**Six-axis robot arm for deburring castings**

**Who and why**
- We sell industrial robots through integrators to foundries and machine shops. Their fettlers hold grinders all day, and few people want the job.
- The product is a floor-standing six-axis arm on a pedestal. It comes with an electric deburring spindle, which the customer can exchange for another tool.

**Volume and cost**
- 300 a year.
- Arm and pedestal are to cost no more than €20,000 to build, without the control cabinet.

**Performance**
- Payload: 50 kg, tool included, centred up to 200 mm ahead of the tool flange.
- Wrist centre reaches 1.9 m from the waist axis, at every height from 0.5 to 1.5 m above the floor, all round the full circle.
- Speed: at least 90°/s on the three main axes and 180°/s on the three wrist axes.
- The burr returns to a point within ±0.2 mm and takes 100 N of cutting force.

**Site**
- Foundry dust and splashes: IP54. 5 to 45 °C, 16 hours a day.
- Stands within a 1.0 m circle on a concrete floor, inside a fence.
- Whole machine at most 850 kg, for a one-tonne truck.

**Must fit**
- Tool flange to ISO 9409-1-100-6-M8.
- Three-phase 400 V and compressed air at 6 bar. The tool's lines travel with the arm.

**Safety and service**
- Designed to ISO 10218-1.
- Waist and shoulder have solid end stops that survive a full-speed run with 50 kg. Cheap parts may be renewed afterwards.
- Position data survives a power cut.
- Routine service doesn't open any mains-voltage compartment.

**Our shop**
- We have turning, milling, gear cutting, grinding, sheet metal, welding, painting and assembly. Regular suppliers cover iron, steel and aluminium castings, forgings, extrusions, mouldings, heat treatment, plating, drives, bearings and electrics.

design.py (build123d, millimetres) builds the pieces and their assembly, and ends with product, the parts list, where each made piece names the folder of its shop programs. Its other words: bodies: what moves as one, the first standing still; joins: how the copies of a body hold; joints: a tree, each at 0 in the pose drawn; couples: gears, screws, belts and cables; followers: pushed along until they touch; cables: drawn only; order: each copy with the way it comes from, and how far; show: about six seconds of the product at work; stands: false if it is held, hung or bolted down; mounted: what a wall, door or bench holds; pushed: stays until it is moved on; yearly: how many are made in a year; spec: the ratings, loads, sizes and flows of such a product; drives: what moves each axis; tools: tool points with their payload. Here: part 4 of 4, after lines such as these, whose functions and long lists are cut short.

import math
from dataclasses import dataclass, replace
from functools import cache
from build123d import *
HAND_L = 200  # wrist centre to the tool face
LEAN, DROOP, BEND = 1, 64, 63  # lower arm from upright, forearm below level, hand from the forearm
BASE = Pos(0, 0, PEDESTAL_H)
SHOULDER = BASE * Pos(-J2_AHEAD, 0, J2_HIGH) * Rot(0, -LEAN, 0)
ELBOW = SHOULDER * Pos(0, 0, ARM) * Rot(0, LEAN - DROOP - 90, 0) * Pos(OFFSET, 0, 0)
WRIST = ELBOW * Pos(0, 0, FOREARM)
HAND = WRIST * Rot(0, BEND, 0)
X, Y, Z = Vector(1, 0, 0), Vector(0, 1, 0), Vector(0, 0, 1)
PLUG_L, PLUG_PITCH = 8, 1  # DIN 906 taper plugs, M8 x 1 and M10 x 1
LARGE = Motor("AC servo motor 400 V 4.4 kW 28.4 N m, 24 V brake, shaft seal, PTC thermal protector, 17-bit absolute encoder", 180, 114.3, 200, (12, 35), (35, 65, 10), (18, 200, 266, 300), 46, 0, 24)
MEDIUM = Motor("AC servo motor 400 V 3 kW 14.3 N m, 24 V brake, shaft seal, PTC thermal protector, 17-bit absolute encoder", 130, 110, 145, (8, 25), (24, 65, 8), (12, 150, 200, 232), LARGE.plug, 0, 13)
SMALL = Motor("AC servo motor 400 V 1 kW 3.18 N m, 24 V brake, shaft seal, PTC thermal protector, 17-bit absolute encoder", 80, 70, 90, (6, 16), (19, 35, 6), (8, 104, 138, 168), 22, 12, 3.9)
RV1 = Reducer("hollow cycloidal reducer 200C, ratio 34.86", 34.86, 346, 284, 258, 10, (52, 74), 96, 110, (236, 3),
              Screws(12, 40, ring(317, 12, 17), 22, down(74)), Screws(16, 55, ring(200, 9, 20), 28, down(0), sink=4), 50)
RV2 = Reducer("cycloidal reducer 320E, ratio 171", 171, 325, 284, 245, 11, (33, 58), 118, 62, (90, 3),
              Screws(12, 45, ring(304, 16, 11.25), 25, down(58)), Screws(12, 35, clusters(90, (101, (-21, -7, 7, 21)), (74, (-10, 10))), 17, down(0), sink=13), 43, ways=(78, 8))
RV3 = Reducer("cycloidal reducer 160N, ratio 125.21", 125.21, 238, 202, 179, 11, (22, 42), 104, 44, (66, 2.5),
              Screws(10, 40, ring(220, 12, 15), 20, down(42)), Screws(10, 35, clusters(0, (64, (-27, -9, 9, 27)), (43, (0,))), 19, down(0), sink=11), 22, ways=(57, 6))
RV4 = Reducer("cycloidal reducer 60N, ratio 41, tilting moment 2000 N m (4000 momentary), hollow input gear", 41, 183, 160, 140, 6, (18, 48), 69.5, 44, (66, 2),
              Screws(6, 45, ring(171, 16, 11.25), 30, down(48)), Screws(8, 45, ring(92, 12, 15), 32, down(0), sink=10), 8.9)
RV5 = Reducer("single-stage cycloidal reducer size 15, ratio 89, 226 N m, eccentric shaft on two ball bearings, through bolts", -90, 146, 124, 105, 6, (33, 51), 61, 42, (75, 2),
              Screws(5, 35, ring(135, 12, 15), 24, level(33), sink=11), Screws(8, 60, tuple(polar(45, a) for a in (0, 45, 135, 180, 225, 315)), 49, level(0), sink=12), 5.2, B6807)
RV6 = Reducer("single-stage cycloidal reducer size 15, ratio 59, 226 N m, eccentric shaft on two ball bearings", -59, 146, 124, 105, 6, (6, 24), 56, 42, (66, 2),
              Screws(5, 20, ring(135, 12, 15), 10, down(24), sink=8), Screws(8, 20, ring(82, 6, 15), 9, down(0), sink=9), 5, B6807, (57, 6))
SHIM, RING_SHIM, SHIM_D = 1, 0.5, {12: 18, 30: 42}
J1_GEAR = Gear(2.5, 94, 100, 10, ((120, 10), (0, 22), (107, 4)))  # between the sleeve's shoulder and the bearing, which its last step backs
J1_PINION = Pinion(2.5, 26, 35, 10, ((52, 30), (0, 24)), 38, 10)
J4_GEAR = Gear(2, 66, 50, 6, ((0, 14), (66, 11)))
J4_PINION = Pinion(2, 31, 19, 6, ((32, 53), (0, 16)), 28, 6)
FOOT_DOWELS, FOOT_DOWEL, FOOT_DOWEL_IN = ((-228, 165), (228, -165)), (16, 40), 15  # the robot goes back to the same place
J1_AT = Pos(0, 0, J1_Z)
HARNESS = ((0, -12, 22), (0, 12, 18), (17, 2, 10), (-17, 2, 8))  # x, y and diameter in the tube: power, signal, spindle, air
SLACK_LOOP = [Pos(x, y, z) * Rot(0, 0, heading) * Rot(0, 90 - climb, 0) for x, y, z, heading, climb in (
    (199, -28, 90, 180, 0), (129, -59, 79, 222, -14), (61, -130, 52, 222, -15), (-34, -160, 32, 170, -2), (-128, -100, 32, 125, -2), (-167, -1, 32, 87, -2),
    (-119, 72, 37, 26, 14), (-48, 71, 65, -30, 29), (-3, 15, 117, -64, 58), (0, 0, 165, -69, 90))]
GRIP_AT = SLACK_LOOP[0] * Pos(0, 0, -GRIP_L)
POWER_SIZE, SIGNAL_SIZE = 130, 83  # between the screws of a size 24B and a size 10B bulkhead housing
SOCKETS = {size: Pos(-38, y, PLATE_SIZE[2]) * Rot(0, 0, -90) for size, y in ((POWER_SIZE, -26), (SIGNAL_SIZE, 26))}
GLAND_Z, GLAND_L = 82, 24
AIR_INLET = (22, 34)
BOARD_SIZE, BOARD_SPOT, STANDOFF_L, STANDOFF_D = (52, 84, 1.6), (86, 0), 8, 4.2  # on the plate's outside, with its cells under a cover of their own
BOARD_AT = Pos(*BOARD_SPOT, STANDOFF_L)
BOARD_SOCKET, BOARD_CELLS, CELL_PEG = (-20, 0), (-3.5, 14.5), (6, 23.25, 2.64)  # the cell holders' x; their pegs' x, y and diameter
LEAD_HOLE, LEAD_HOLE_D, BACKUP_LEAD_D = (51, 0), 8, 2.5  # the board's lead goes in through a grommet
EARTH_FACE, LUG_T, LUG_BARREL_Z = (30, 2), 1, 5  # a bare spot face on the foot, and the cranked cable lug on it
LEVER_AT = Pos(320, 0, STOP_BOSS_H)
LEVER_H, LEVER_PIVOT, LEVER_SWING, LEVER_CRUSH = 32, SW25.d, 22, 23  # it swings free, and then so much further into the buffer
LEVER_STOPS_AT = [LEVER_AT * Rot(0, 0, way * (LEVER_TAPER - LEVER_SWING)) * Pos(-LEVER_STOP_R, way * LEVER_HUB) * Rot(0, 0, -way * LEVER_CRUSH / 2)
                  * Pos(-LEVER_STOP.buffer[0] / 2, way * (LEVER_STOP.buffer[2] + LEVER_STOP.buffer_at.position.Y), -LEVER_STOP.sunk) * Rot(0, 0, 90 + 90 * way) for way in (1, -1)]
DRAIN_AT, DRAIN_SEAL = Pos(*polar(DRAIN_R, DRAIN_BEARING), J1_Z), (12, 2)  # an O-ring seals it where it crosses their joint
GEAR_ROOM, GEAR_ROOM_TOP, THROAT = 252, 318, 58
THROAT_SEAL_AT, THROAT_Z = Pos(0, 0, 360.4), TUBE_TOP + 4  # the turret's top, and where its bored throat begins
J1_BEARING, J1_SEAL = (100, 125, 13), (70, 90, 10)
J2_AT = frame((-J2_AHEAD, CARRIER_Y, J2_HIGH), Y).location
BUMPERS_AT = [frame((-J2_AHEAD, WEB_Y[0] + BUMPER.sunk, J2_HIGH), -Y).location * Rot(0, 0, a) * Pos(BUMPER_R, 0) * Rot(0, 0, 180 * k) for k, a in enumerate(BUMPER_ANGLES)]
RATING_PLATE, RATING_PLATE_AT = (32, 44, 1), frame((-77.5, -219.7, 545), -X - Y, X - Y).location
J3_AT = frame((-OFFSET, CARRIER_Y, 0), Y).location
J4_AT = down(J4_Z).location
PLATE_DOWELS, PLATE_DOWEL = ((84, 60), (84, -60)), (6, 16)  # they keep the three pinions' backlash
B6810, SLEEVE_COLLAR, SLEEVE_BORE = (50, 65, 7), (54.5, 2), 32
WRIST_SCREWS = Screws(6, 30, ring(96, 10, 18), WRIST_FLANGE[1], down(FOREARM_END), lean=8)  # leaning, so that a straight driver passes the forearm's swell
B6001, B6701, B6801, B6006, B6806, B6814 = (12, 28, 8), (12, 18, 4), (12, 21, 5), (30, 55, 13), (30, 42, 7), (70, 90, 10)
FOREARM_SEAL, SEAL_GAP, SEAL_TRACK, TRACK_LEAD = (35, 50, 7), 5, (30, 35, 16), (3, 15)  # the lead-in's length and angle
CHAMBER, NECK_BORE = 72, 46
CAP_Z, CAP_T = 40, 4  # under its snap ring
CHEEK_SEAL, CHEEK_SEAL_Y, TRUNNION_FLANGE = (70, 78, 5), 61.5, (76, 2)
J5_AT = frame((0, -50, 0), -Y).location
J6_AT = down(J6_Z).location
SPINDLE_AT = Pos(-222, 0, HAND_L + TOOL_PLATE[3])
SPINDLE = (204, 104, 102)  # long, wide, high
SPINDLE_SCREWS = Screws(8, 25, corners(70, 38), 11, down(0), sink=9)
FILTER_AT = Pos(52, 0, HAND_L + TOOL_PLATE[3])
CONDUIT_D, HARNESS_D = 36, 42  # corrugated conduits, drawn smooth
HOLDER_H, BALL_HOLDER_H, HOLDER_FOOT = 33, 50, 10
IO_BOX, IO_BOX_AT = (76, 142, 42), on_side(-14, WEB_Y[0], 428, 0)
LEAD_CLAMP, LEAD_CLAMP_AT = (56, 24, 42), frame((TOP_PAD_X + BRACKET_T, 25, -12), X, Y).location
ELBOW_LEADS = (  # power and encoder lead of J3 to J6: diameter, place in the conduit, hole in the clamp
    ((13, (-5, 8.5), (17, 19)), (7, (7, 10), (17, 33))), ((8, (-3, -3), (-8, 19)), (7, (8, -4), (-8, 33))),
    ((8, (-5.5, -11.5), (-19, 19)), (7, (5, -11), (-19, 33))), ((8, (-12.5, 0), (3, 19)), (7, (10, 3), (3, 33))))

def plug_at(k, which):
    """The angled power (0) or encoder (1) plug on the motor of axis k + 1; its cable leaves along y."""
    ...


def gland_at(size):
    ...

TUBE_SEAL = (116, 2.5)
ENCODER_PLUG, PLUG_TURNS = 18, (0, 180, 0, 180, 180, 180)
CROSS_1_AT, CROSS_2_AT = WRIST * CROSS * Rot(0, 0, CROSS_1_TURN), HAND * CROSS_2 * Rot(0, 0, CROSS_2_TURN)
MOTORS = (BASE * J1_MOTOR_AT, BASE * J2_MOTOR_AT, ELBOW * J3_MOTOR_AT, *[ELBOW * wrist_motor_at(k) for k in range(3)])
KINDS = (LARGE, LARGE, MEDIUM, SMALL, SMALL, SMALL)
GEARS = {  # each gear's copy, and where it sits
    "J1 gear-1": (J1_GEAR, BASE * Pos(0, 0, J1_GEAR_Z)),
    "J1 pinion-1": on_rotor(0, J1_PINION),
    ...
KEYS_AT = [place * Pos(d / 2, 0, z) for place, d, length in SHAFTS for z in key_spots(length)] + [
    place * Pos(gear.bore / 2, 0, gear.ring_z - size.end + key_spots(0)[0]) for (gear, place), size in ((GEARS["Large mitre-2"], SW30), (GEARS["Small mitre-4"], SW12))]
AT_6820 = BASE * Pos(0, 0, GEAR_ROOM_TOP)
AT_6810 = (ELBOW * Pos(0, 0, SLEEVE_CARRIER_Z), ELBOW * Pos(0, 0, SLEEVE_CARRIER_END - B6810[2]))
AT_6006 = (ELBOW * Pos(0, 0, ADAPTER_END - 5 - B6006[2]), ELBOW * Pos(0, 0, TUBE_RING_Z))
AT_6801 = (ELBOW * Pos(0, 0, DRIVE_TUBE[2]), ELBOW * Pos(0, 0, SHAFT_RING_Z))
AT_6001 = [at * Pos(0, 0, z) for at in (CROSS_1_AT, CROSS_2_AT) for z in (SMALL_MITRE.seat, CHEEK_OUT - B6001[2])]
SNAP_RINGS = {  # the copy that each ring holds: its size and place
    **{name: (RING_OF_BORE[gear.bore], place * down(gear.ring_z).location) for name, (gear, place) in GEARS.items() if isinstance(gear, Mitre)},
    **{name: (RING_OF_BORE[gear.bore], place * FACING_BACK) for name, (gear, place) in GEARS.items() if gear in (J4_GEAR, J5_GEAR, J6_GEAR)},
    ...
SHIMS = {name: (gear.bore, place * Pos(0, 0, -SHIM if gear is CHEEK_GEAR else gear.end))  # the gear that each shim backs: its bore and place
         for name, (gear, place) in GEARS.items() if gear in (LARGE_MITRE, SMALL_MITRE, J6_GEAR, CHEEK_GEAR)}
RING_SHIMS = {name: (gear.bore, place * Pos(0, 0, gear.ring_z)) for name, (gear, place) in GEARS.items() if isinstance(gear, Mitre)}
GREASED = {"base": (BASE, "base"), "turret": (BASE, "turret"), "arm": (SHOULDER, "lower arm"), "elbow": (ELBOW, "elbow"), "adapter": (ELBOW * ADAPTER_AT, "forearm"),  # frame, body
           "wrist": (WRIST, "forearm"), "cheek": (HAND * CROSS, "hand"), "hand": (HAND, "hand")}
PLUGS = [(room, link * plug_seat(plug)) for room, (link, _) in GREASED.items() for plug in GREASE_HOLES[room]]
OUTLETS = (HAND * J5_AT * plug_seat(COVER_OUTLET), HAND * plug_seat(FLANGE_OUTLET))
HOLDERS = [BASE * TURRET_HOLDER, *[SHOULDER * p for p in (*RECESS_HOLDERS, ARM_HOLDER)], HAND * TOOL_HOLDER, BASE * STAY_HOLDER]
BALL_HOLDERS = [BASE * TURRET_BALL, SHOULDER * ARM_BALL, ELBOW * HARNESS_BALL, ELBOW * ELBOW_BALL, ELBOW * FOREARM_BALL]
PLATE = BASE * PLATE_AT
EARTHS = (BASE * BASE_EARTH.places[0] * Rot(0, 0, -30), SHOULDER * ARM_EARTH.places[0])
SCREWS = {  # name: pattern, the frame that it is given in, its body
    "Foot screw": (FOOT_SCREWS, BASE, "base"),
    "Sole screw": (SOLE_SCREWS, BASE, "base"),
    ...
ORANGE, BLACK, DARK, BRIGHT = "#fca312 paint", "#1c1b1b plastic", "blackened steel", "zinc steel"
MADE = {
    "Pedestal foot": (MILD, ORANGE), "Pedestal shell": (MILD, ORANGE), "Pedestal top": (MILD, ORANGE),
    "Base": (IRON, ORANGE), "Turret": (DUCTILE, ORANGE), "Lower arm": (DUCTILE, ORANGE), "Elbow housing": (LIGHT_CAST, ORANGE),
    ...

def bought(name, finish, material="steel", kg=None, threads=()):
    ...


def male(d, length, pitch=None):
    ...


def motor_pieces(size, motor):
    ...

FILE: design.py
def reducer_pieces(joint, reducer):
    return {
        f"{joint} reducer case": bought(reducer.name, "steel" if reducer is RV5 else ORANGE, kg=0.28 * reducer.kg),
        f"{joint} reducer carrier": bought(reducer.name, DARK, kg=0.64 * reducer.kg, threads=() if reducer is RV5 else reducer.carrier_screws.threads()),
        f"{joint} reducer input": bought(reducer.name, "steel"),
        **{f"{joint} reducer bearing {part}": bought(reducer.name, "steel") for part in ("inner", "outer") if reducer.input_bearing},
        f"{joint} O-ring": {"bought": "ORING {}x{}".format(*reducer.seal)},
        f"{joint} case O-ring": {"bought": "ORING {}x{}".format(*reducer.case_seal[0])},
    }


REDUCERS = dict(J1=RV1, J2=RV2, J3=RV3, J4=RV4, J5=RV5, J6=RV6)
BEARINGS = {"6820": J1_BEARING, "6810": B6810, "6806": B6806, "6814": B6814, "6006": B6006, "6701": B6701, "6801": B6801, "6001": B6001}
PAINTED_OVER = ("J2 carrier screw", "J3 carrier screw", "J4 case screw", "Wrist screw", "J5 case screw", "Cheek screw")
SPINDLE_NAME = "air-cooled deburring spindle 400 V 2.2 kW, ER 32, with burr"
POWER_INSERT = "size 24B, six modules 500 V: 3 x 2 poles 70 A, 3 poles 40 A, 20 poles 16 A (double), and earth"
SIGNAL_INSERT = "size 10B, three modules 50 V of 25 poles 4 A"
# Screws are set with thread locker, and the carrier screws of J1 and J5 with thread sealant.
# The flat joints of motor plate, forearm, trunnion, cheek cover, sole cover and connector plate have liquid gasket, which isn't drawn
PIECES = {
    **{name: {"folder": name.lower().replace(" ", "_"), "material": material, "finish": finish} for name, (material, finish) in MADE.items()},
    **motor_pieces("Large", LARGE), **motor_pieces("Medium", MEDIUM), **motor_pieces("Small", SMALL),
    **{name: piece for joint, reducer in REDUCERS.items() for name, piece in reducer_pieces(joint, reducer).items()},
    **{f"Bearing {number} {part}": bought("sealed ball bearing {}-2RS, {} x {} x {}".format(number, *size), "steel")
       for number, size in BEARINGS.items() for part in ("inner", "outer", "cage")[:3 if size in (B6801, B6001) else 2]},
    **{name: {"bought": f"ISO4762 M{s.size}x{s.length}", "finish": ORANGE if name in PAINTED_OVER else DARK} for name, (s, _, _) in SCREWS.items()},
    **{f"Snap ring {size.name}": {**bought(f"snap ring (circlip without lugs) {size.name}", DARK, "spring steel"), "flexible": True} for size, _ in SNAP_RINGS.values()},
    **{f"{name} {bore}": bought(f"DIN 988 shim washers {bore} x {outside}, pack of {thick}", "steel")
       for name, thick in (("Shim", SHIM), ("Ring shim", RING_SHIM)) for bore, outside in SHIM_D.items()},
    **{name: bought(f"DIN 906 taper pipe plug M{size} x {PLUG_PITCH}, self-sealing", finish, threads=male(size, PLUG_L, PLUG_PITCH))
       for name, size, finish in (("Grease plug", 10, DARK), ("Outlet plug", 8, ORANGE))},
    "Foot washer": {"bought": "ISO7089 M20", "finish": DARK}, "Standoff": {"bought": f"STANDOFF M3x{STANDOFF_L}"}, "Tool dowel": {"bought": "ISO2338 8x20"},
    **{name: {"bought": "ISO2338 {}x{}".format(*size)} for name, size in (("Plate dowel", PLATE_DOWEL), ("Forearm dowel", PLATE_DOWEL), ("Foot dowel", FOOT_DOWEL))},
    "Air nut": {"bought": "ISO4032 M12"},
    "Tube O-ring": {"bought": "ORING {}x{}".format(*TUBE_SEAL)}, "Drain O-ring": {"bought": "ORING {}x{}".format(*DRAIN_SEAL)},
    "Air coupling": bought("bulkhead quick coupling M12 for compressed air, with hose nipple", "chrome", "brass", threads=male(12, 20)),
    "Earth lug": bought("DIN 46234 ring terminal M6, 6 mm2", BRIGHT, "copper"),
    "Earth washer": bought("DIN 6798 A serrated lock washer M6", BRIGHT),  # drawn flat, without its teeth
    "Harness grip": bought("split strain-relief cable grommet 60, four holes", "black rubber", "rubber NBR"), "Grommet": bought("cable grommet 58 / 50", "black rubber", "rubber NBR"),
    "Throat seal": bought(f"split sealing grommet {THROAT}, four holes, IP65", "black rubber", "rubber NBR"),
    "Lead grommet": bought(f"cable grommet {LEAD_HOLE_D} / {BACKUP_LEAD_D}", "black rubber", "rubber NBR"),
    "Key": bought("DIN 6885 A parallel key 4 x 4 x 12", "steel"),
    **{name: bought("DIN 3760 lip seal {} x {} x {}".format(*size), "black rubber", "rubber NBR") for name, size in (("Lip seal", J1_SEAL), ("Tube lip seal", FOREARM_SEAL))},
    "Seal track": bought("inner ring IR {} x {} x {}, 60 HRC, plunge-ground for a lip seal".format(*SEAL_TRACK), "steel", "bearing steel 100Cr6"),
    "Cheek lip seal": bought("thin lip seal G {} x {} x {}".format(*CHEEK_SEAL), "black rubber", "rubber NBR"),
    "End cap": bought(f"rubber-cased sealing cap {CHAMBER} x {CAP_T}", "black rubber", "rubber NBR"),
    "Large power plug": bought("keyed circular motor plug, size 1.5, 4 + 2 poles, 70 A", "#b9b5ad paint", "aluminium", threads=male(16, 8)),
    "Small power plug": bought("keyed circular motor plug, 4 + 2 poles, 10 A", "#b9b5ad paint", "aluminium", threads=male(12, 8)),
    "Encoder plug": bought("keyed circular encoder plug, 8 poles", "#b9b5ad paint", "aluminium", threads=male(12, 8)),
    "Bulkhead socket": bought(f"rectangular bulkhead socket, {POWER_INSERT}", "#a9aba2 paint", "aluminium", 0.4),
    "Cable plug": bought(f"rectangular plug with latch and hood, {POWER_INSERT}", "#a9aba2 paint", "aluminium", 0.55),
    "Signal socket": bought(f"rectangular bulkhead socket, {SIGNAL_INSERT}", "#a9aba2 paint", "aluminium", 0.2),
    "Signal plug": bought(f"rectangular plug with latch and hood, {SIGNAL_INSERT}", "#a9aba2 paint", "aluminium", 0.3),
    "Lead clamp": bought("split strain-relief cable clamp, eight holes", BLACK, "PA6"),
    "Conduit holder": bought("conduit holder, size 36", BLACK, "PA6"), "Swivel holder": bought("ball-jointed conduit holder, size 36", BLACK, "PA6"),
    "Terminal box": bought("terminal box with four M12 sockets for tool signals", BLACK, "PA6", 0.5),
    "Terminal sockets": bought("terminal box with four M12 sockets for tool signals", "#8f8a86 paint", "aluminium"),
    "Spindle body": bought(SPINDLE_NAME, "#d3c9cb paint", "aluminium", 5.5, SPINDLE_SCREWS.threads()),
    "Spindle fan cap": bought(SPINDLE_NAME, "#3a3836 plastic", "PA6", 0.4), "Spindle nose": bought(SPINDLE_NAME, "steel", kg=3.5),
    "Air regulator": bought("compressed-air filter regulator, G1/4", BLACK, "aluminium", 0.6),
}


def copies(name, *numbers):
    return [f"{name}-{k}" for k in numbers or (1,)]


def screws(name):
    return copies(name, *range(1, len(SCREWS[name][0].spots) + 1))


def one_each(*names):
    return [f"{name}-1" for name in names]


def numbered(table, name, key):
    """The copy of the snap ring or shim that belongs to that copy, if it has one."""
    if key not in table:
        return []
    alike = [other for other, (kind, _) in table.items() if kind == table[key][0]]
    return copies(name(table[key][0]), alike.index(key) + 1)


def ring_of(copy):
    return numbered(SNAP_RINGS, lambda size: f"Snap ring {size.name}", copy)


def shim_of(copy):
    return numbered(SHIMS, lambda bore: f"Shim {bore}", copy)


def ring_shim_of(copy):
    return numbered(RING_SHIMS, lambda bore: f"Ring shim {bore}", copy)


def motor_copy(k, part, second=False):
    """Part of the motor of axis k + 1."""
    size, number = (("Large", 1), ("Large", 2), ("Medium", 1), ("Small", 1), ("Small", 2), ("Small", 3))[k]
    return f"{size} motor {part}-{2 * number - 1 + second if part == 'bearing' else number}"


def motor_bearings(k):
    return [motor_copy(k, "bearing"), motor_copy(k, "bearing", True)]


def motor_plugs(k):
    return [f"Large power plug-{k + 1}" if k < 3 else f"Small power plug-{k - 2}", f"Encoder plug-{k + 1}"]


def motor_case(k):
    return [motor_copy(k, part) for part in ("stator", "brake", "encoder", "O-ring")] + motor_plugs(k)


def bearing(number, k=1):
    return [f"Bearing {number} {part}-{k}" for part in ("inner", "outer", "cage") if f"Bearing {number} {part}" in PIECES]


# The wrist is a differential: the J5 train also turns with J4, and the J6 train with J4 and J5. A shaft that takes two or three
# such shares hangs on one hinge for each, stacked through the ball cages of its own bearings, so that it turns by their sum.
BODIES = {
    "base": one_each("Pedestal foot", "Base", "J1 reducer carrier", "Pivot pin"),
    "stop lever": ["Stop lever-1"],
    "turret": one_each("Turret", "J1 reducer case", "J2 reducer case", "Waist dog", "Lip seal", "Bearing 6820 outer", "Turret bracket", "Conduit holder", "Swivel holder", "Terminal box", "Terminal sockets")
    + one_each("Throat seal", "J1 case O-ring", "J2 case O-ring", "Harness stay") + copies("Shoulder stop", 1, 2) + copies("Shoulder buffer", 1, 2) + ["Conduit holder-6"]
    + motor_case(0) + motor_case(1) + motor_bearings(0) + motor_bearings(1),
    "J1 input": one_each("J1 reducer input", "Bearing 6820 inner", "J1 gear"),
    "J1 rotor": [motor_copy(0, "rotor"), "J1 pinion-1"],
    "J2 rotor": [motor_copy(1, "rotor"), "J2 reducer input-1"],
    "lower arm": one_each("Lower arm", "J2 reducer carrier", "J3 reducer carrier", "J2 O-ring", "J3 O-ring", "Holder plate", "Holder ramp") + copies("Conduit holder", 2, 3, 4) + ["Rating plate-1", "Swivel holder-2", "Earth lug-2", "Earth washer-2"],
    "elbow": one_each("Elbow housing", "Motor plate", "J3 reducer case", "J4 reducer case", "Elbow bracket", "Lead plate", "J3 case O-ring", "J4 case O-ring") + copies("Swivel holder", 3, 4)
    + one_each("Sleeve carrier", "Lead clamp") + copies("Bearing 6810 outer", 1, 2) + copies("Plate dowel", 1, 2) + [copy for k in range(2, 6) for copy in motor_case(k)] + motor_bearings(2) + motor_bearings(3),
    "J3 rotor": [motor_copy(2, "rotor"), "J3 reducer input-1"],
    "J4 input": one_each("J4 reducer input", "Bearing 6806 outer", "J4 gear") + copies("Bearing 6810 inner", 1, 2),
    "J4 rotor": [motor_copy(3, "rotor"), "J4 pinion-1"],
    "J5 motor cages": motor_bearings(4),
    "J5 rotor": [motor_copy(4, "rotor"), "J5 pinion-1"],
    "J6 motor front cage": motor_bearings(5)[:1],
    "J6 motor rear cage": motor_bearings(5)[1:],
    "J6 rotor": [motor_copy(5, "rotor"), "J6 pinion-1"],
    "forearm": one_each("J4 reducer carrier", "J4 O-ring", "Forearm adapter", "Forearm", "Forearm bracket", "Wrist body", "End cap", "Trunnion", "Bearing 6814 inner", "J5 reducer carrier", "J5 O-ring")
    + copies("Bearing 6006 outer", 1, 2) + copies("Bearing 6001 outer", 1, 2) + copies("J5 reducer bearing outer", 1, 2) + copies("Tube lip seal", 1, 2) + copies("Forearm dowel", 1, 2) + ["Swivel holder-5"],
    "J5 tube": one_each("Drive tube", "Bearing 6806 inner", "Bearing 6701 outer", "J5 gear", "Large mitre") + copies("Bearing 6006 inner", 1, 2) + copies("Bearing 6801 outer", 1, 2) + copies("Key", 1, 2)
    + copies("Seal track", 1, 2),
    "J5 input": ["J5 reducer input-1", "Large mitre-2", "Key-9"] + copies("J5 reducer bearing inner", 1, 2),
    "J6 shaft cages": copies("Bearing 6801 cage", 1, 2),
    "J6 shaft": one_each("Drive shaft", "Bearing 6701 inner", "J6 gear", "Small mitre") + copies("Bearing 6801 inner", 1, 2) + copies("Key", 3, 4) + copies("Shaft spacer", 1, 2),
    "first cross cages": copies("Bearing 6001 cage", 1, 2),
    "first cross shaft": ["Cross shaft-1"] + copies("Bearing 6001 inner", 1, 2) + copies("Key", 5, 6) + ["Small mitre-2", "Cheek gear-1"],
    "hand": one_each("Tilting housing", "J5 reducer case", "J6 reducer case", "Reducer cover", "Cheek cover", "Cartridge", "Bearing 6814 outer", "J5 case O-ring", "J6 case O-ring")
    + one_each("Cheek lip seal", "Outlet plug") + copies("Bearing 6001 outer", 3, 4) + copies("Bearing 6001 cage", 3, 4),
    "second cross shaft": ["Cross shaft-2"] + copies("Bearing 6001 inner", 3, 4) + copies("Key", 7, 8) + ["Small mitre-3", "Cheek gear-2"],
    "J6 input": ["J6 reducer input-1", "Small mitre-4", "Key-10"] + copies("J6 reducer bearing inner", 1, 2),
    "flange": one_each("J6 reducer carrier", "J6 O-ring", "Tool flange", "Tool dowel", "Tool plate", "Spindle body", "Spindle fan cap", "Spindle nose", "Air regulator") + ["Conduit holder-5", "Outlet plug-2"]
    + copies("J6 reducer bearing outer", 1, 2),
}
for screw_name, (_, _, body_name) in SCREWS.items():
    BODIES[body_name] += screws(screw_name)
for plug_number, (room_name, _) in enumerate(PLUGS, 1):
    BODIES[GREASED[room_name][1]] += copies("Grease plug", plug_number)
for members in BODIES.values():
    members += [small for copy in members for small in ring_of(copy) + shim_of(copy) + ring_shim_of(copy)]


def way(place, direction=Z):
    """A direction of the frame at place, in the product's frame."""
    return [round(v, 6) for v in (place * Pos(direction)).position - place.position]


def spot(place, x=0, y=0, z=0):
    return [round(v, 3) for v in (place * Pos(x, y, z)).position]


def hinge(name, on, moves, place, direction=Z, **more):
    return {"name": name, "type": "hinge", "on": on, "moves": moves, "at": spot(place), "axis": way(place, direction), **more}


def couple(follows, drive, ratio, *between, **more):
    return {"follows": follows, "drive": drive, "ratio": ratio, "between": list(between), **more}


def reduction(follows, joint, ratio, output):
    return couple(follows, joint, ratio, f"{joint} reducer input-1", f"{joint} reducer {output}-1", unit=True)


def drive(k, rated, peak, ratio, **more):
    """Torques are the lesser of the reducer's rating and the motor's through the gearing at 80%; the speed is that at the motor's highest, 3000 rpm."""
    return {"joint": f"J{k + 1}", "by": [motor_copy(k, "stator"), motor_copy(k, "rotor")], "rated": rated, "peak": peak, "speed": int(3000 * 6 / abs(ratio)), "brake": True, **more}


def put(what, place, direction, travel, **more):
    return {"put": what if isinstance(what, list) else [what], "from": way(place, direction), "travel": travel, **more}


def screw_in(name):
    pattern, place, _ = SCREWS[name]
    return put(screws(name), place * pattern.face.location, Z, pattern.length + pattern.sink + 2)


def ring_on(held, travel=6):
    return [put(copy, SNAP_RINGS[held][1], Z, travel) for copy in ring_of(held)]


def key_in(name, key, direction, travel):
    """The gear's shim, which would not pass the key, and then the key."""
    place, lift = GEARS[name][1], way(KEYS_AT[key - 1], 5 * X)
    return [put(copy, place, direction, travel) for copy in shim_of(name)] + [{"put": [f"Key-{key}"], "path": [lift, way(place, travel * direction)]}]


def gear_on(name, direction, travel, key=None):
    return [*(key_in(name, key, direction, travel) if key else []), *[put(copy, GEARS[name][1], direction, travel) for copy in (name, *ring_shim_of(name))], *ring_on(name)]


def group(name, first, *steps):
    return {"group": name, "steps": [{"put": first if isinstance(first, list) else [first]}, *steps]}


def reducer_group(joint, place, *steps):
    """The case's O-ring is stretched into its groove. The input gears of J2 and J3 go in with their motors, and that of J4 with its carrier."""
    parts = [f"{joint} reducer {part}-1" for part in ("case", "carrier", "input")[:2 if joint in ("J2", "J3", "J4") else 3]]
    parts += [copy for part in ("inner", "outer") for copy in copies(f"{joint} reducer bearing {part}", 1, 2) if REDUCERS[joint].input_bearing]
    return group(f"{joint} reducer", parts, put(f"{joint} case O-ring-1", place, Z, 80), *steps)


def plugs_in(*rooms):
    return [put(f"Grease plug-{k}", place, Z, 20) for k, (room, place) in enumerate(PLUGS, 1) if room in rooms]


def stops_on(name, buffer, places, *buffer_screws):
    """Each block has its buffer screwed on beforehand."""
    return [step for k, (place, screw) in enumerate(zip(places, buffer_screws), 1)
            for step in (group(f"{name} {k}", f"{name}-{k}", put(f"{buffer}-{k}", place, Y, 10), {**screw_in(screw), "travel": 60}), put(f"@{name} {k}", place, Z, 40))]


def motor_on(k, pinion=None):
    parts = [motor_copy(k, part) for part in ("stator", "rotor", "brake", "encoder")] + motor_bearings(k)
    gear = [put(pinion or f"J{k + 1} reducer input-1", MOTORS[k], -Z, 80), {**screw_in(f"J{k + 1} {'pinion' if pinion else 'input'} screw"), "travel": 110}]
    return [group(f"J{k + 1} motor", parts, put(motor_copy(k, "O-ring"), MOTORS[k], -Z, 90), *gear),
            put(f"@J{k + 1} motor", MOTORS[k], Z, 100 if pinion else 180), screw_in(f"J{k + 1} motor screw"), put(motor_plugs(k), MOTORS[k], X, 12)]


def holder_on(copy, name):
    place = (HOLDERS if copy.startswith("Conduit") else BALL_HOLDERS)[int(copy[-1]) - 1]
    return [put(copy, place, Z, 90), screw_in(name)]


def cross_shaft_in(k, at):
    """A carrier's two bearings; then its cross shaft, which stops on them with its mitre gear."""
    return [put(bearing("6001", 2 * k - 1), at, -Z, 12), put(bearing("6001", 2 * k), at, Z, 12),
            group(f"cross shaft {k}", f"Cross shaft-{k}", *gear_on(f"Small mitre-{k + 1}", -Z, 25, 3 + 2 * k)), put(f"@cross shaft {k}", at, -Z, 70)]


J2_AXIS, J3_AXIS = BASE * J2_AT, ELBOW * J3_AT
J1_STEP, J4_STEP = J1_GEAR.teeth / J1_PINION.teeth, J4_GEAR.teeth / J4_PINION.teeth
ORDER = [
    {"put": ["Pedestal foot-1"]}, put("Pedestal shell-1", BASE, Z, 50), put("Pedestal top-1", BASE, Z, 50),
    reducer_group("J1", BASE, *gear_on("J1 gear-1", Z, 60), put(bearing("6820"), BASE, Z, 20), put(one_each("J1 O-ring", "Tube O-ring"), BASE, -Z, 10)),
    group("turret", "Turret-1", put("Lip seal-1", BASE, -Z, 110), put("@J1 reducer", BASE, -Z, 100), screw_in("J1 case screw"), put("Waist dog-1", BASE, -Z, 20), screw_in("Dog screw"),
          put("Throat seal-1", BASE, Z, 20)),
    group("base", "Base-1", put("Cable tube-1", BASE, Z, 60), screw_in("Tube screw"), put("Grommet-1", BASE, -Z, 20), *plugs_in("base"),
          *stops_on("Lever stop", "Lever buffer", LEVER_STOPS_AT, "Lever buffer screw", "Near lever buffer screw"), screw_in("Lever stop screw"), screw_in("Near lever stop screw"),
          put("Pivot pin-1", BASE, Z, 40), put("Stop lever-1", BASE, Z, 40), *ring_on("Pivot pin-1"),
          put("Drain O-ring-1", BASE, Z, 10), put("@turret", BASE, Z, 180), screw_in("J1 carrier screw"), put("Sole cover-1", BASE, -Z, 15), screw_in("Sole screw")),
    put(copies("Foot dowel", 1, 2), BASE, Z, 20), put("@base", BASE, Z, 50), put(copies("Foot washer", 1, 2, 3, 4), BASE, Z, 10), screw_in("Foot screw"),
    put("Earth lug-1", BASE, Z, 10), put("Earth washer-1", BASE, Z, 10), screw_in("Base earth screw"),
    group("connector plate", "Connector plate-1", put("Air coupling-1", PLATE, Z, 30), put("Air nut-1", PLATE, -Z, 25),
          put(copies("Standoff", 1, 2, 3, 4), PLATE, -Z, 12), put("Lead grommet-1", PLATE, Z, 10), put("Backup board-1", PLATE, Z, 20), screw_in("Board screw"),
          group("grip", "Grip bracket-1", put("Harness grip-1", BASE, X, 20)), put("@grip", PLATE, -Z, 20), screw_in("Grip bracket screw"),
          put(one_each("Bulkhead socket", "Signal socket"), PLATE, Z, 20), screw_in("Socket screw"), screw_in("Signal socket screw")),
    put("@connector plate", PLATE, Z, 160), screw_in("Plate screw"), put("Battery gasket-1", PLATE, Z, 40), put("Battery cover-1", PLATE, Z, 40), screw_in("Battery cover screw"),
    put(one_each("Cable plug", "Signal plug"), PLATE, Z, 20),
    put("Harness stay-1", BASE, Y, 20), screw_in("Stay screw"), *holder_on("Conduit holder-6", "Stay holder screw"),
    *motor_on(0, "J1 pinion-1"),
    reducer_group("J2", J2_AXIS), put("@J2 reducer", J2_AXIS, -Z, 110), screw_in("J2 case screw"),
    *stops_on("Shoulder stop", "Shoulder buffer", BUMPERS_AT, "Rear buffer screw", "Front buffer screw"), screw_in("Rear stop screw"), screw_in("Front stop screw"),
    put("J2 O-ring-1", J2_AXIS, -Z, 10), put("Lower arm-1", J2_AXIS, -Z, 60), screw_in("J2 carrier screw"), put("Earth lug-2", BASE, -Y, 80), put("Earth washer-2", BASE, -Y, 80), screw_in("Arm earth screw"),
    *motor_on(1), *plugs_in("turret", "arm"), put("Rating plate-1", SHOULDER * RATING_PLATE_AT, Z, 10),
    group("J4 sleeve", "J4 reducer input-1", *gear_on("J4 gear-1", -Z, 40), put(bearing("6806"), ELBOW, -Z, 10),
          put(bearing("6810"), ELBOW, Z, 120), put("Sleeve carrier-1", ELBOW, Z, 120), put(bearing("6810", 2), ELBOW, Z, 90), *ring_on("Bearing 6810 inner-2", 80)),
    reducer_group("J4", ELBOW * J4_AT, put("J4 O-ring-1", ELBOW, Z, 10)),
    # The tube stands in the adapter before forearm and wrist go over it: each track enters its seal from the back, lead-in first.
    group("J5 tube", "Drive tube-1", put("Seal track-2", ELBOW, Z, 55), put(bearing("6006"), ELBOW, -Z, 215), put("Seal track-1", ELBOW, -Z, 200)),
    group("wrist body", "Wrist body-1", put("Tube lip seal-2", ELBOW, Z, 125)),
    group("J6 shaft", "Drive shaft-1", put(ring_of("Bearing 6801 inner-2"), ELBOW, Z, 30), put(bearing("6801", 2), ELBOW, Z, 30), *gear_on("Small mitre-1", -Z, 25, 4),
          put("Shaft spacer-2", ELBOW, -Z, 950), put(bearing("6701"), ELBOW, -Z, 500), put("Shaft spacer-1", ELBOW, -Z, 500)),
    reducer_group("J5", WRIST * J5_AT, put("J5 O-ring-1", WRIST, Y, 25), *gear_on("Large mitre-2", -Z, 25, 9)),
    reducer_group("J6", HAND * J6_AT, *gear_on("Small mitre-4", -Z, 25, 10), put("J6 O-ring-1", HAND, Z, 10)),
    reducer_group("J3", J3_AXIS),
    group("trunnion", "Trunnion-1", put(bearing("6814"), CROSS_1_AT, -Z, 45), *cross_shaft_in(1, CROSS_1_AT)),
    group("cartridge", "Cartridge-1", *cross_shaft_in(2, CROSS_2_AT)),
    group("upper arm", "Elbow housing-1",
          put("@J4 sleeve", ELBOW, Z, 110), screw_in("Sleeve carrier screw"), put("@J4 reducer", ELBOW, Z, 80), screw_in("J4 case screw"),
          put("Forearm adapter-1", ELBOW, Z, 20), screw_in("J4 carrier screw"), put("Tube lip seal-1", ELBOW, Z, 35), put("@J5 tube", ELBOW, Z, 220),
          put("Forearm dowel-1", ELBOW, Z, 12), put("Forearm-1", ELBOW, Z, 720), screw_in("Forearm screw"), put("Forearm dowel-2", ELBOW, Z, 12), put("@wrist body", ELBOW, Z, 145),
          *[put(copy, ELBOW * place, Z, 40) for copy, place in zip(screws("Wrist screw"), WRIST_SCREWS.places)],
          put(ring_of("Bearing 6006 inner-2"), ELBOW, Z, 115), put(bearing("6006", 2), ELBOW, Z, 115), *ring_on("Bearing 6006 outer-2", 100), *gear_on("Large mitre-1", -Z, 100, 2),
          *gear_on("J5 gear-1", -Z, 50, 1), put(bearing("6801"), ELBOW, -Z, 30),
          put("@J6 shaft", ELBOW, Z, 1030), *gear_on("J6 gear-1", -Z, 30, 3), put("End cap-1", ELBOW, Z, 12), *ring_on("End cap-1"),
          *plugs_in("elbow", "adapter", "wrist"), put(copies("Plate dowel", 1, 2), ELBOW, -Z, 12),
          put("Motor plate-1", ELBOW, -Z, 20), screw_in("Motor plate screw"), *motor_on(3, "J4 pinion-1"), *motor_on(4, "J5 pinion-1"), *motor_on(5, "J6 pinion-1"),
          put("Tilting housing-1", HAND, Z, 150), put("@J5 reducer", WRIST, -Y, 90), screw_in("J5 carrier screw"), put("Reducer cover-1", WRIST, -Y, 20), screw_in("J5 case screw"),
          put("Outlet plug-1", WRIST, -Y, 10), put("Cheek lip seal-1", WRIST, Y, 25), put("@trunnion", WRIST, Y, 70), screw_in("Trunnion screw"), put("@cartridge", WRIST, Y, 70), screw_in("Cartridge screw"),
          *gear_on("Cheek gear-1", Z, 25, 6), *gear_on("Cheek gear-2", Z, 25, 8), put("Cheek cover-1", WRIST, Y, 30), screw_in("Cheek screw"),
          put("@J6 reducer", HAND, Z, 60), screw_in("J6 case screw"), put("Tool flange-1", HAND, Z, 10), screw_in("J6 carrier screw"), *plugs_in("cheek", "hand"), put("Outlet plug-2", OUTLETS[1], Z, 12),
          put("@J3 reducer", J3_AXIS, -Z, 110), screw_in("J3 case screw"), put("J3 O-ring-1", J3_AXIS, -Z, 10)),
    put("@upper arm", J3_AXIS, Z, 40), screw_in("J3 carrier screw"), put("Lead plate-1", J3_AXIS, Z, 20), screw_in("Lead plate screw"), *motor_on(2),
    put(one_each("Terminal box", "Terminal sockets"), BASE, -Y, 20), screw_in("Terminal box screw"),
    put("Turret bracket-1", BASE, -Y, 20), screw_in("Turret bracket screw"), *holder_on("Conduit holder-1", "Turret holder screw"), *holder_on("Swivel holder-1", "Turret swivel screw"),
    put("Holder plate-1", BASE, -Y, 80), *holder_on("Conduit holder-2", "Lower recess screw"),
    put("Holder ramp-1", BASE, -Y, 80), screw_in("Ramp screw"), *holder_on("Conduit holder-3", "Upper recess screw"),
    *holder_on("Conduit holder-4", "Arm holder screw"), *holder_on("Swivel holder-2", "Arm swivel screw"),
    put("Elbow bracket-1", ELBOW, X, 20), screw_in("Elbow bracket screw"), put("Lead clamp-1", ELBOW, X, 20), screw_in("Lead clamp screw"),
    *holder_on("Swivel holder-3", "Harness swivel screw"), *holder_on("Swivel holder-4", "Elbow swivel screw"),
    put("Forearm bracket-1", ELBOW, X, 20), screw_in("Forearm bracket screw"), *holder_on("Swivel holder-5", "Forearm swivel screw"),
    group("tool", "Tool plate-1", put(one_each("Spindle body", "Spindle fan cap", "Spindle nose"), HAND, Z, 20), screw_in("Spindle screw"), *holder_on("Conduit holder-5", "Tool holder screw")),
    put("Tool dowel-1", HAND, Z, 12), put("@tool", HAND, Z, 20), screw_in("Tool screw"), put("Air regulator-1", HAND, Z, 20), screw_in("Regulator screw"),
]
PRESSED = [
    ("Lip seal-1", "Turret-1"), ("Tube lip seal-1", "Forearm adapter-1"), ("Tube lip seal-2", "Wrist body-1"), ("Cheek lip seal-1", "Tilting housing-1"),
    ("End cap-1", "Wrist body-1"), ("Throat seal-1", "Turret-1"), ("Grommet-1", "Base-1"), ("Harness grip-1", "Grip bracket-1"), ("Lead grommet-1", "Connector plate-1"),
    ("Pivot pin-1", "Base-1"), ("Seal track-1", "Drive tube-1"), ("Seal track-2", "Drive tube-1"),
    # The dowels are m6 in H7, drawn at the nominal size
    ("Tool dowel-1", "Tool flange-1"), ("Forearm dowel-1", "Forearm adapter-1"), ("Forearm dowel-2", "Forearm-1"),
    *[pair for k in (1, 2) for pair in ((f"Plate dowel-{k}", "Elbow housing-1"), (f"Foot dowel-{k}", "Pedestal top-1"))],
    # The bearings are light push fits in H7 seats, between shoulders and snap rings. They are set with retaining compound, but for the
    # outer rings of the 6806, the 6701 and the adapter's 6006, which float. All are drawn at their nominal sizes
    ("Bearing 6701 inner-1", "Drive shaft-1"),
    *[pair for k in (1, 2) for pair in ((f"Bearing 6810 inner-{k}", "J4 reducer input-1"), (f"Bearing 6810 outer-{k}", "Sleeve carrier-1"))],
    ("Bearing 6820 inner-1", "J1 reducer input-1"), ("Bearing 6820 outer-1", "Turret-1"), ("Bearing 6806 inner-1", "Drive tube-1"),
    ("Bearing 6814 inner-1", "Trunnion-1"), ("Bearing 6814 outer-1", "Tilting housing-1"), ("Bearing 6006 outer-2", "Wrist body-1"),
    *[pair for k in (1, 2) for pair in ((f"Bearing 6006 inner-{k}", "Drive tube-1"), (f"Bearing 6801 outer-{k}", "Drive tube-1"), (f"Bearing 6801 inner-{k}", "Drive shaft-1"))],
    *[pair for k in (1, 2, 3, 4) for pair in ((f"Bearing 6001 outer-{k}", "Trunnion-1" if k < 3 else "Cartridge-1"), (f"Bearing 6001 inner-{k}", f"Cross shaft-{(k + 1) // 2}"))],
    *[(standoff, "Connector plate-1") for standoff in copies("Standoff", 1, 2, 3, 4)],  # self-clinching, by a knurled head
    ("Cable plug-1", "Bulkhead socket-1"), ("Signal plug-1", "Signal socket-1"),  # pushed on, and locked by the socket's lever
]
GLUED = [("Rating plate-1", "Lower arm-1"), *[(spacer, "Drive shaft-1") for spacer in copies("Shaft spacer", 1, 2)]]
LINKS = {"base": BASE, "turret": BASE, "lower arm": SHOULDER, "elbow": ELBOW, "forearm": ELBOW, "flange": HAND}
CONDUIT, SLEEVE, LEAD, EARTH_WIRE = "#1d1c1c plastic", "#c4bfb6 plastic", "black rubber", "#9bb83a plastic"


def via(body, *points):
    return [(body, LINKS[body] * Pos(p), None) for p in points]


def held(body, place, direction=Y):
    return [(body, place, direction)]


def in_holder(body, place, high, direction=Y, shift=0):
    return held(body, place * Pos(0, shift, high), direction)


def plugged_in(k, which):
    d = (KINDS[k].plug, ENCODER_PLUG)[which]
    return held("turret" if k < 2 else "elbow", plug_at(k, which) * Pos(0, 1.2 * d, 0.8 * d), -Y)


def cable(d, finish, points):
    """Where no direction is given, it runs midway between its way in and its way out."""
    spots = [place.position for _, place, _ in points]
    legs = [(b - a).normalized() for a, b in zip(spots, spots[1:])]
    runs = [(a + b).normalized() for a, b in zip(legs[:1] + legs, legs + legs[-1:])]
    return {"d": d, "finish": finish, "through": [[body, spot(place), way(place, direction) if direction else way(Pos(), run)] for (body, place, direction), run in zip(points, runs)]}


def up_the_tube(k):
    """Clamped in the grip; then loose, round the slack loop and up the tube to the seal in the turret's throat."""
    x, y, _ = HARNESS[k]
    loop = [point for place in (GRIP_AT, *SLACK_LOOP) for point in held("base", BASE * place * Pos(x, y), Z)]
    return loop + [point for z in (-10, 6) for point in held("turret", BASE * THROAT_SEAL_AT * Pos(x, y, z), Z)]


def behind_socket(size, along=0, direction=-Z):
    return held("base", PLATE * SOCKETS[size] * Pos(0, along, -14), direction)


def trunk(k, size):
    """From its socket up through the cable tube to the holder on the stay, over the turret in its sleeve, and into the harness conduit."""
    _, y, d = HARNESS[k]
    return cable(d, SLEEVE, behind_socket(size) + up_the_tube(k) + in_holder("turret", HOLDERS[5], HOLDER_H + 0.85 * y, Y, -22) + in_holder("turret", HOLDERS[5], HOLDER_H + 0.85 * y, Y, 14)
                 + via("turret", (142, y - 10, 574), (212, y - 10, 532), (272 + y, y - 20, 405), (268 + y, -85, 318), (200, -228 + y, 304)) + in_holder("turret", HOLDERS[0], HOLDER_H, Y, -22))


def to_the_clamp(k, which):
    """From the conduit's mouth round the bracket's edge and through the lead clamp."""
    _, (a, b), (x, z) = ELBOW_LEADS[k - 2][which]
    turn = [point for place in LEAD_TURN for point in held("elbow", BALL_HOLDERS[2] * place * Pos(a, 0, b))]
    return turn + [point for end in (1, -1) for point in held("elbow", ELBOW * LEAD_CLAMP_AT * Pos(x, end * LEAD_CLAMP[1] / 2, z), -Y)]


def leads(k, *route):
    """Power with brake, and encoder, from the stay's holder or over the elbow; each route point has one for either."""
    found = []
    for which, d in enumerate((13 if k < 3 else 8, 7)):
        start = BRANCH if k < 2 else to_the_clamp(k, which)
        found.append(cable(d, LEAD, start + via(start[0][0], *[pair[which] for pair in route]) + plugged_in(k, which)))
    return found


BRANCH, CONDUIT_MOUTH = in_holder("turret", HOLDERS[5], HOLDER_H, Y, 22), held("turret", BASE * Pos(150, -10, 378), X.rotate(Axis.Z, -22))
LEAD_TURN = [Pos(x, y, z) * Rot(-turn, 0, yaw) for x, y, z, turn, yaw in ((0, 0, BALL_HOLDER_H, 0, 0), (0, 31, BALL_HOLDER_H, 0, 0), (11, 80, 0, 90, -6), (10, 31, -49, 180, 8))]
# Supply, from the cabinet's six servo drives, each behind its breaker, through the two plugs on the base:
#   motor power, 3 x 400 V: J1 and J2 17 A (50 A peak for a second, 4 mm2), J3 9 A (27 A peak, 2.5 mm2), J4 to J6 3 A each (9 A peak, 1 mm2), each with its earth core, in the power trunk;
#   brakes, 24 V 1 A each, from the drives' brake outputs, in the motors' power leads; the stop circuit in the cabinet cuts both, and the brakes fall in;
#   encoders, 5 V 0.15 A each, with their serial pair and the motor's thermistor, to the drives' encoder inputs, in the signal trunk;
#   encoder backup, 3.6 V 0.4 mA while the cabinet is off, from two lithium cells behind diodes and a resistor, into the signal trunk;
#   earth: base and lower arm by a screw of their own, turret, elbow and spindle by the earth cores of their motors;
#   terminal box, 24 V 1 A, from the cabinet's I/O board; spindle, 3 x 400 V 5 A from its inverter, and air at 6 bar from the coupling on the base, in the outer conduit.
# Poles of the power plug: J1 and J2 on six of 70 A, J3 on three of 40 A; of 16 A, nine for J4 to J6, three for the spindle, six for the brakes and two for their return.
# Poles of the signal plug: 48 for the encoders and 12 for the terminal box, of 75. The harness is made up in one piece and parts only at these plugs and at each motor:
# the trunks fan out into the motors' leads under shrink boots, at the stay for J1 and J2 and in the conduit's lower mouth for J3 to J6. It is drawn in from the elbow, module by module.
# The conduits' bends have a radius of three diameters. The loop over J3 is 0.6 m long, between holders that stay 0.40 to 0.46 m apart; it keeps that
# radius until the forearm is 70 degrees above level, and bends tighter beyond. The tool's conduit has 1.1 m to wind once round the forearm.
CABLES = [
    *[cable(22, LEAD, held("base", PLATE * SOCKETS[size] * gland_at(size).location * Pos(0, 0, GLAND_L), Z) + held("base", BASE * Pos(x, y, z), -Z)
            + via("base", (x - 34, y, -190), (x - 20, y, -345)) + held("base", Pos(x + 150, y, 11), X)) for size, (x, y, z) in ((POWER_SIZE, (412, -210, -25)), (SIGNAL_SIZE, (440, -190, 15)))],

    cable(14, LEAD, held("base", PLATE * Pos(*AIR_INLET, 90), Z) + via("base", (530, 22, 75), (528, 22, -120), (560, 22, -380)) + held("base", Pos(680, 22, 7), X)),
    cable(5, EARTH_WIRE, held("base", EARTHS[0] * Pos(22, 0, LUG_BARREL_Z), X) + via("base", (150, 188, 36), (240, 166, 39), (300, 160, 16), (385, 155, 0), (412, 150, -120), (480, 140, -390)) + held("base", Pos(640, 130, 2.5), X)),
    cable(5, EARTH_WIRE, held("lower arm", EARTHS[1] * Pos(22, 0, LUG_BARREL_Z), X) + via("lower arm", (-5, -178, -72), (0, -204, -35))),
    trunk(0, POWER_SIZE), trunk(1, SIGNAL_SIZE),
    cable(BACKUP_LEAD_D, LEAD, held("base", PLATE * BOARD_AT * Pos(*BOARD_SOCKET, 9), Z) + [point for z in (STANDOFF_L + 9, -4) for point in held("base", PLATE * Pos(*LEAD_HOLE, z), -Z)]
          + via("base", (310, 18, 106)) + behind_socket(SIGNAL_SIZE, 22, Z)),
    *leads(0, ((150, 8, 600), (135, 22, 625))),
    *leads(1, ((104, 20, 620), (108, 24, 612)), ((50, 26, 655), (56, 30, 640)), ((-10, 26, 590), (0, 30, 575)), ((-45, 70, 490), (-40, 66, 470)), ((-76, 150, 445), (-76, 150, 422)), ((-90, 235, 432), (-108, 285, 455))),
    cable(7, LEAD, BRANCH + via("turret", (106, -50, 585), (77, -95, 566), (15, -98, 534)) + held("turret", BASE * IO_BOX_AT * Pos(0, IO_BOX[1] / 2, 21), -Y)),
    cable(HARNESS_D, CONDUIT, in_holder("turret", HOLDERS[0], HOLDER_H, Y, -22) + via("turret", (-84, -288, 277), (-160, -290, 291), (-222, -290, 345)) + via("lower arm", (-30, -274, -151), (-9, -213, -16))
          + in_holder("lower arm", HOLDERS[1], HOLDER_H) + held("lower arm", SHOULDER * Pos(0, -204, 170), Z) + held("lower arm", SHOULDER * Pos(8, -204, 735), Z) + via("lower arm", (6, -207, 832))
          + in_holder("lower arm", HOLDERS[2], HOLDER_H) + via("lower arm", (-40, -281, 990), (-75, -279, 1049), (-112, -243, 1099))
          + via("elbow", (80, -176, -131), (123, -102, -91), (160, -71, -35)) + in_holder("elbow", BALL_HOLDERS[2], BALL_HOLDER_H)),
    *leads(2, ((161, 96, -100), (176, 90, -122)), ((80, 149, -125), (85, 165, -140)), ((-52, 128, -129), (-50, 140, -125)), ((-188, 44, -116), (-195, 60, -130)), ((-281, 28, -68), (-280, 40, -70)),
           ((-316, 94, -104), (-286, 125, -100)), ((-283, 167, -117), (-250, 208, -105))),
    *leads(3, ((202, 6, -92), (212, -6, -107)), ((203, -62, -110), (194, -55, -128)), ((174, -71, -105), (170, -58, -130))),
    *leads(4, ((170, -50, -72), (186, -50, -84)), ((118, -122, -90), (116, -120, -118))),
    *leads(5, ((140, 85, -92), (150, 80, -118))),
    cable(HARNESS[2][2], LEAD, behind_socket(POWER_SIZE, -40) + up_the_tube(2) + via("turret", (45, -1, 407), (108, -1, 392)) + CONDUIT_MOUTH),
    cable(HARNESS[3][2], "clear", held("base", PLATE * Pos(*AIR_INLET, -20), -Z) + up_the_tube(3) + via("turret", (-12, -21, 420), (31, -38, 435), (98, -10, 395)) + CONDUIT_MOUTH),
    cable(CONDUIT_D, CONDUIT, CONDUIT_MOUTH + via("turret", (241, -59, 390), (286, -148, 424), (260, -240, 463), (173, -296, 481)) + in_holder("turret", BALL_HOLDERS[0], BALL_HOLDER_H) + via("turret", (-122, -309, 429))
          + via("lower arm", (-28, -310, -151), (-128, -306, -106), (-163, -294, -8), (-123, -284, 107)) + in_holder("lower arm", HOLDERS[3], HOLDER_H) + via("lower arm", (30, -275, 425), (36, -282, 556))
          + in_holder("lower arm", BALL_HOLDERS[1], BALL_HOLDER_H) + via("lower arm", (-78, -288, 780)) + via("elbow", (-9, -288, 170), (121, -273, 257), (259, -243, 368), (340, -185, 362), (370, -109, 283))
          + in_holder("elbow", BALL_HOLDERS[3], BALL_HOLDER_H, -Y) + via("elbow", (307, -22, 90), (297, 179, 72), (273, 267, 75), (187, 396, 129))
          + via("forearm", (163, 417, 227), (188, 332, 344), (185, 189, 385))
          + in_holder("forearm", BALL_HOLDERS[4], BALL_HOLDER_H) + via("forearm", (125, -84, 495), (-9, -222, 631), (-64, -285, 747), (-44, -274, 859))
          + via("flange", (101, -161, 12), (126, -27, 122)) + in_holder("flange", HOLDERS[4], HOLDER_H, Y, 20)),
    cable(12, LEAD, in_holder("flange", HOLDERS[4], HOLDER_H, Y, 20) + via("flange", (122, 0, 298), (60, 0, 348)) + held("flange", HAND * SPINDLE_AT * Pos(154, 0, SPINDLE[2] + 19), -X)),
    cable(HARNESS[3][2], "clear", in_holder("flange", HOLDERS[4], HOLDER_H, Y, 20) + via("flange", (119, -33, 268), (76, -62, 268)) + held("flange", HAND * FILTER_AT * Pos(0, -36, 45), Y)),
    cable(8, LEAD, held("flange", HAND * FILTER_AT * Pos(-44, 0, 40), -X) + via("flange", (-33, -7, 261)) + held("flange", HAND * SPINDLE_AT * Pos(148, -14, 54), -X)),
    cable(8, LEAD, held("flange", HAND * FILTER_AT * Pos(12, 0, 100), Z) + via("flange", (34, -19, 354), (-21, -22, 330)) + held("flange", HAND * SPINDLE_AT * Pos(148, -14, 70), -X)),
]

product = {
    "name": "Six-axis industrial robot, 50 kg",
    "yearly": 300,
    "pieces": PIECES,
    "bodies": BODIES,
    "joins": [["Pedestal shell-1", "Pedestal foot-1", "weld"], ["Pedestal top-1", "Pedestal shell-1", "weld"], *[[a, b, "glue"] for a, b in GLUED], *[[a, b, "press"] for a, b in PRESSED]],
    "joints": [
        hinge("J1", "base", "turret", BASE * J1_AT * Pos(0, 0, 50), range=[-180, 180]),  # the lever meets its buffer a degree further on
        hinge("J2", "turret", "lower arm", J2_AXIS * Pos(0, 0, 60), range=[-130 + LEAN, 70 + LEAN]),  # the shoulder stops' buffers stand 2 degrees further on
        hinge("J3", "lower arm", "elbow", J3_AXIS * Pos(0, 0, 46), range=[DROOP - LEAN - 75, DROOP - LEAN + 165]),
        hinge("J4", "elbow", "forearm", ELBOW * J4_AT * Pos(0, 0, 34), -Z, range=[-360, 360]),
        hinge("J5", "forearm", "hand", WRIST, Y, range=[-120 - BEND, 120 - BEND]),
        hinge("J6", "hand", "flange", HAND * J6_AT * Pos(0, 0, 28), -Z, range=[-360, 360]),
        hinge("stop lever", "base", "stop lever", BASE * LEVER_AT * Pos(0, 0, LEVER_H / 2), range=[-LEVER_SWING, LEVER_SWING]),
        hinge("J1 input", "turret", "J1 input", AT_6820), hinge("J1 rotor", "turret", "J1 rotor", MOTORS[0]),
        hinge("J2 rotor", "turret", "J2 rotor", MOTORS[1]), hinge("J3 rotor", "elbow", "J3 rotor", MOTORS[2]),
        hinge("J4 input", "elbow", "J4 input", AT_6810[0]), hinge("J4 rotor", "elbow", "J4 rotor", MOTORS[3], -Z),
        hinge("J5 input", "hand", "J5 input", WRIST * J5_AT * Pos(0, 0, 30), -Z), hinge("J5 tube", "forearm", "J5 tube", AT_6006[1]),
        hinge("J5 rotor with J4", "elbow", "J5 motor cages", MOTORS[4], -Z), hinge("J5 rotor", "J5 motor cages", "J5 rotor", MOTORS[4], -Z),
        hinge("J6 input", "hand", "J6 input", HAND * J6_AT * Pos(0, 0, 28), -Z), hinge("second cross shaft", "hand", "second cross shaft", AT_6001[2]),
        hinge("first cross shaft with J5", "forearm", "first cross cages", AT_6001[0]), hinge("first cross shaft", "first cross cages", "first cross shaft", AT_6001[0]),
        hinge("J6 shaft with J5", "J5 tube", "J6 shaft cages", AT_6801[1]), hinge("J6 shaft", "J6 shaft cages", "J6 shaft", AT_6801[1]),
        hinge("J6 rotor with J4", "elbow", "J6 motor front cage", MOTORS[5], -Z), hinge("J6 rotor with J5", "J6 motor front cage", "J6 motor rear cage", MOTORS[5], -Z),
        hinge("J6 rotor", "J6 motor rear cage", "J6 rotor", MOTORS[5], -Z),
    ],
    "couples": [
        reduction("J1 input", "J1", -RV1.ratio, "carrier"), couple("J1 rotor", "J1 input", -J1_STEP, "J1 pinion-1", "J1 gear-1"),
        reduction("J2 rotor", "J2", RV2.ratio, "carrier"), reduction("J3 rotor", "J3", -RV3.ratio, "carrier"),
        reduction("J4 input", "J4", RV4.ratio, "carrier"), couple("J4 rotor", "J4 input", -J4_STEP, "J4 pinion-1", "J4 gear-1"),
        reduction("J5 input", "J5", -RV5.ratio - 1, "carrier"),  # counted from the case, which turns with the hand
        # The mitre and wrist spur pairs are all 1 : 1; the other ratios below only carry a share from one link's frame to the next
        couple("J5 tube", "J5 input", -RV5.ratio / (RV5.ratio + 1), "Large mitre-1", "Large mitre-2"),
        couple("J5 rotor", "J5 tube", -1, "J5 pinion-1", "J5 gear-1"), couple("J5 rotor with J4", "J4", -1, "J5 pinion-1", "J5 gear-1"),
        reduction("J6 input", "J6", RV6.ratio, "carrier"), couple("second cross shaft", "J6 input", -1, "Small mitre-3", "Small mitre-4"),
        couple("first cross shaft", "second cross shaft", -1, "Cheek gear-1", "Cheek gear-2"), couple("first cross shaft with J5", "J5", 1, "Cheek gear-1", "Cheek gear-2"),
        couple("J6 shaft", "first cross shaft", 1, "Small mitre-1", "Small mitre-2"), couple("J6 shaft with J5", "first cross shaft with J5", 1 - RV5.ratio, "Small mitre-1", "Small mitre-2"),
        couple("J6 rotor", "J6 shaft", -1, "J6 pinion-1", "J6 gear-1"), couple("J6 rotor with J5", "J6 shaft with J5", 1 / (RV5.ratio - 1), "J6 pinion-1", "J6 gear-1"), couple("J6 rotor with J4", "J4", -1, "J6 pinion-1", "J6 gear-1"),
    ],
    "followers": [{"joint": "stop lever", "between": ["Stop lever-1", "Waist dog-1"], "pushed": True}],
    "drives": [drive(0, 1960, 4900, RV1.ratio * J1_STEP), drive(1, 3130, 7840, RV2.ratio), drive(2, 1430, 4000, RV3.ratio), drive(3, 222, 660, RV4.ratio * J4_STEP),
               drive(4, 226, 613, RV5.ratio, **{"with": "J4"}), drive(5, 150, 450, RV6.ratio, **{"with": "J5"})],  # J6's motor turns with J4 as well
    "tools": [{"on": "Tool flange-1", "at": spot(HAND, z=HAND_L), "payload_kg": 50}],
    "cables": CABLES,
    "order": ORDER,
    "show": [
        {"move": {"J2": -18, "J3": 22, "J5": -4}, "seconds": 1.2},
        {"move": {"J1": 35, "J6": 25}, "seconds": 1.2},
        {"move": {"J1": -40, "J2": -30, "J3": 75, "J4": 60, "J5": -70, "J6": -60}, "seconds": 1.6},
        {"move": {"J1": -10, "J2": 8, "J3": 65, "J4": -30, "J5": -125, "J6": 0}, "seconds": 1.4},
        {"move": {"J1": 0, "J2": 0, "J3": 0, "J4": 0, "J5": 0, "J6": 0}, "seconds": 1.4},
    ],
    "stands": False,
    "mounted": ["Pedestal foot-1"],  # on eight M20 anchors, inside a fence whose gate switch stops the drives
    "spec": {"grams": 550000 + 185000 + 14000, "volts": 400, "ip": 54, "mates": [["Tool flange-1", "PCD 100"]]},
}
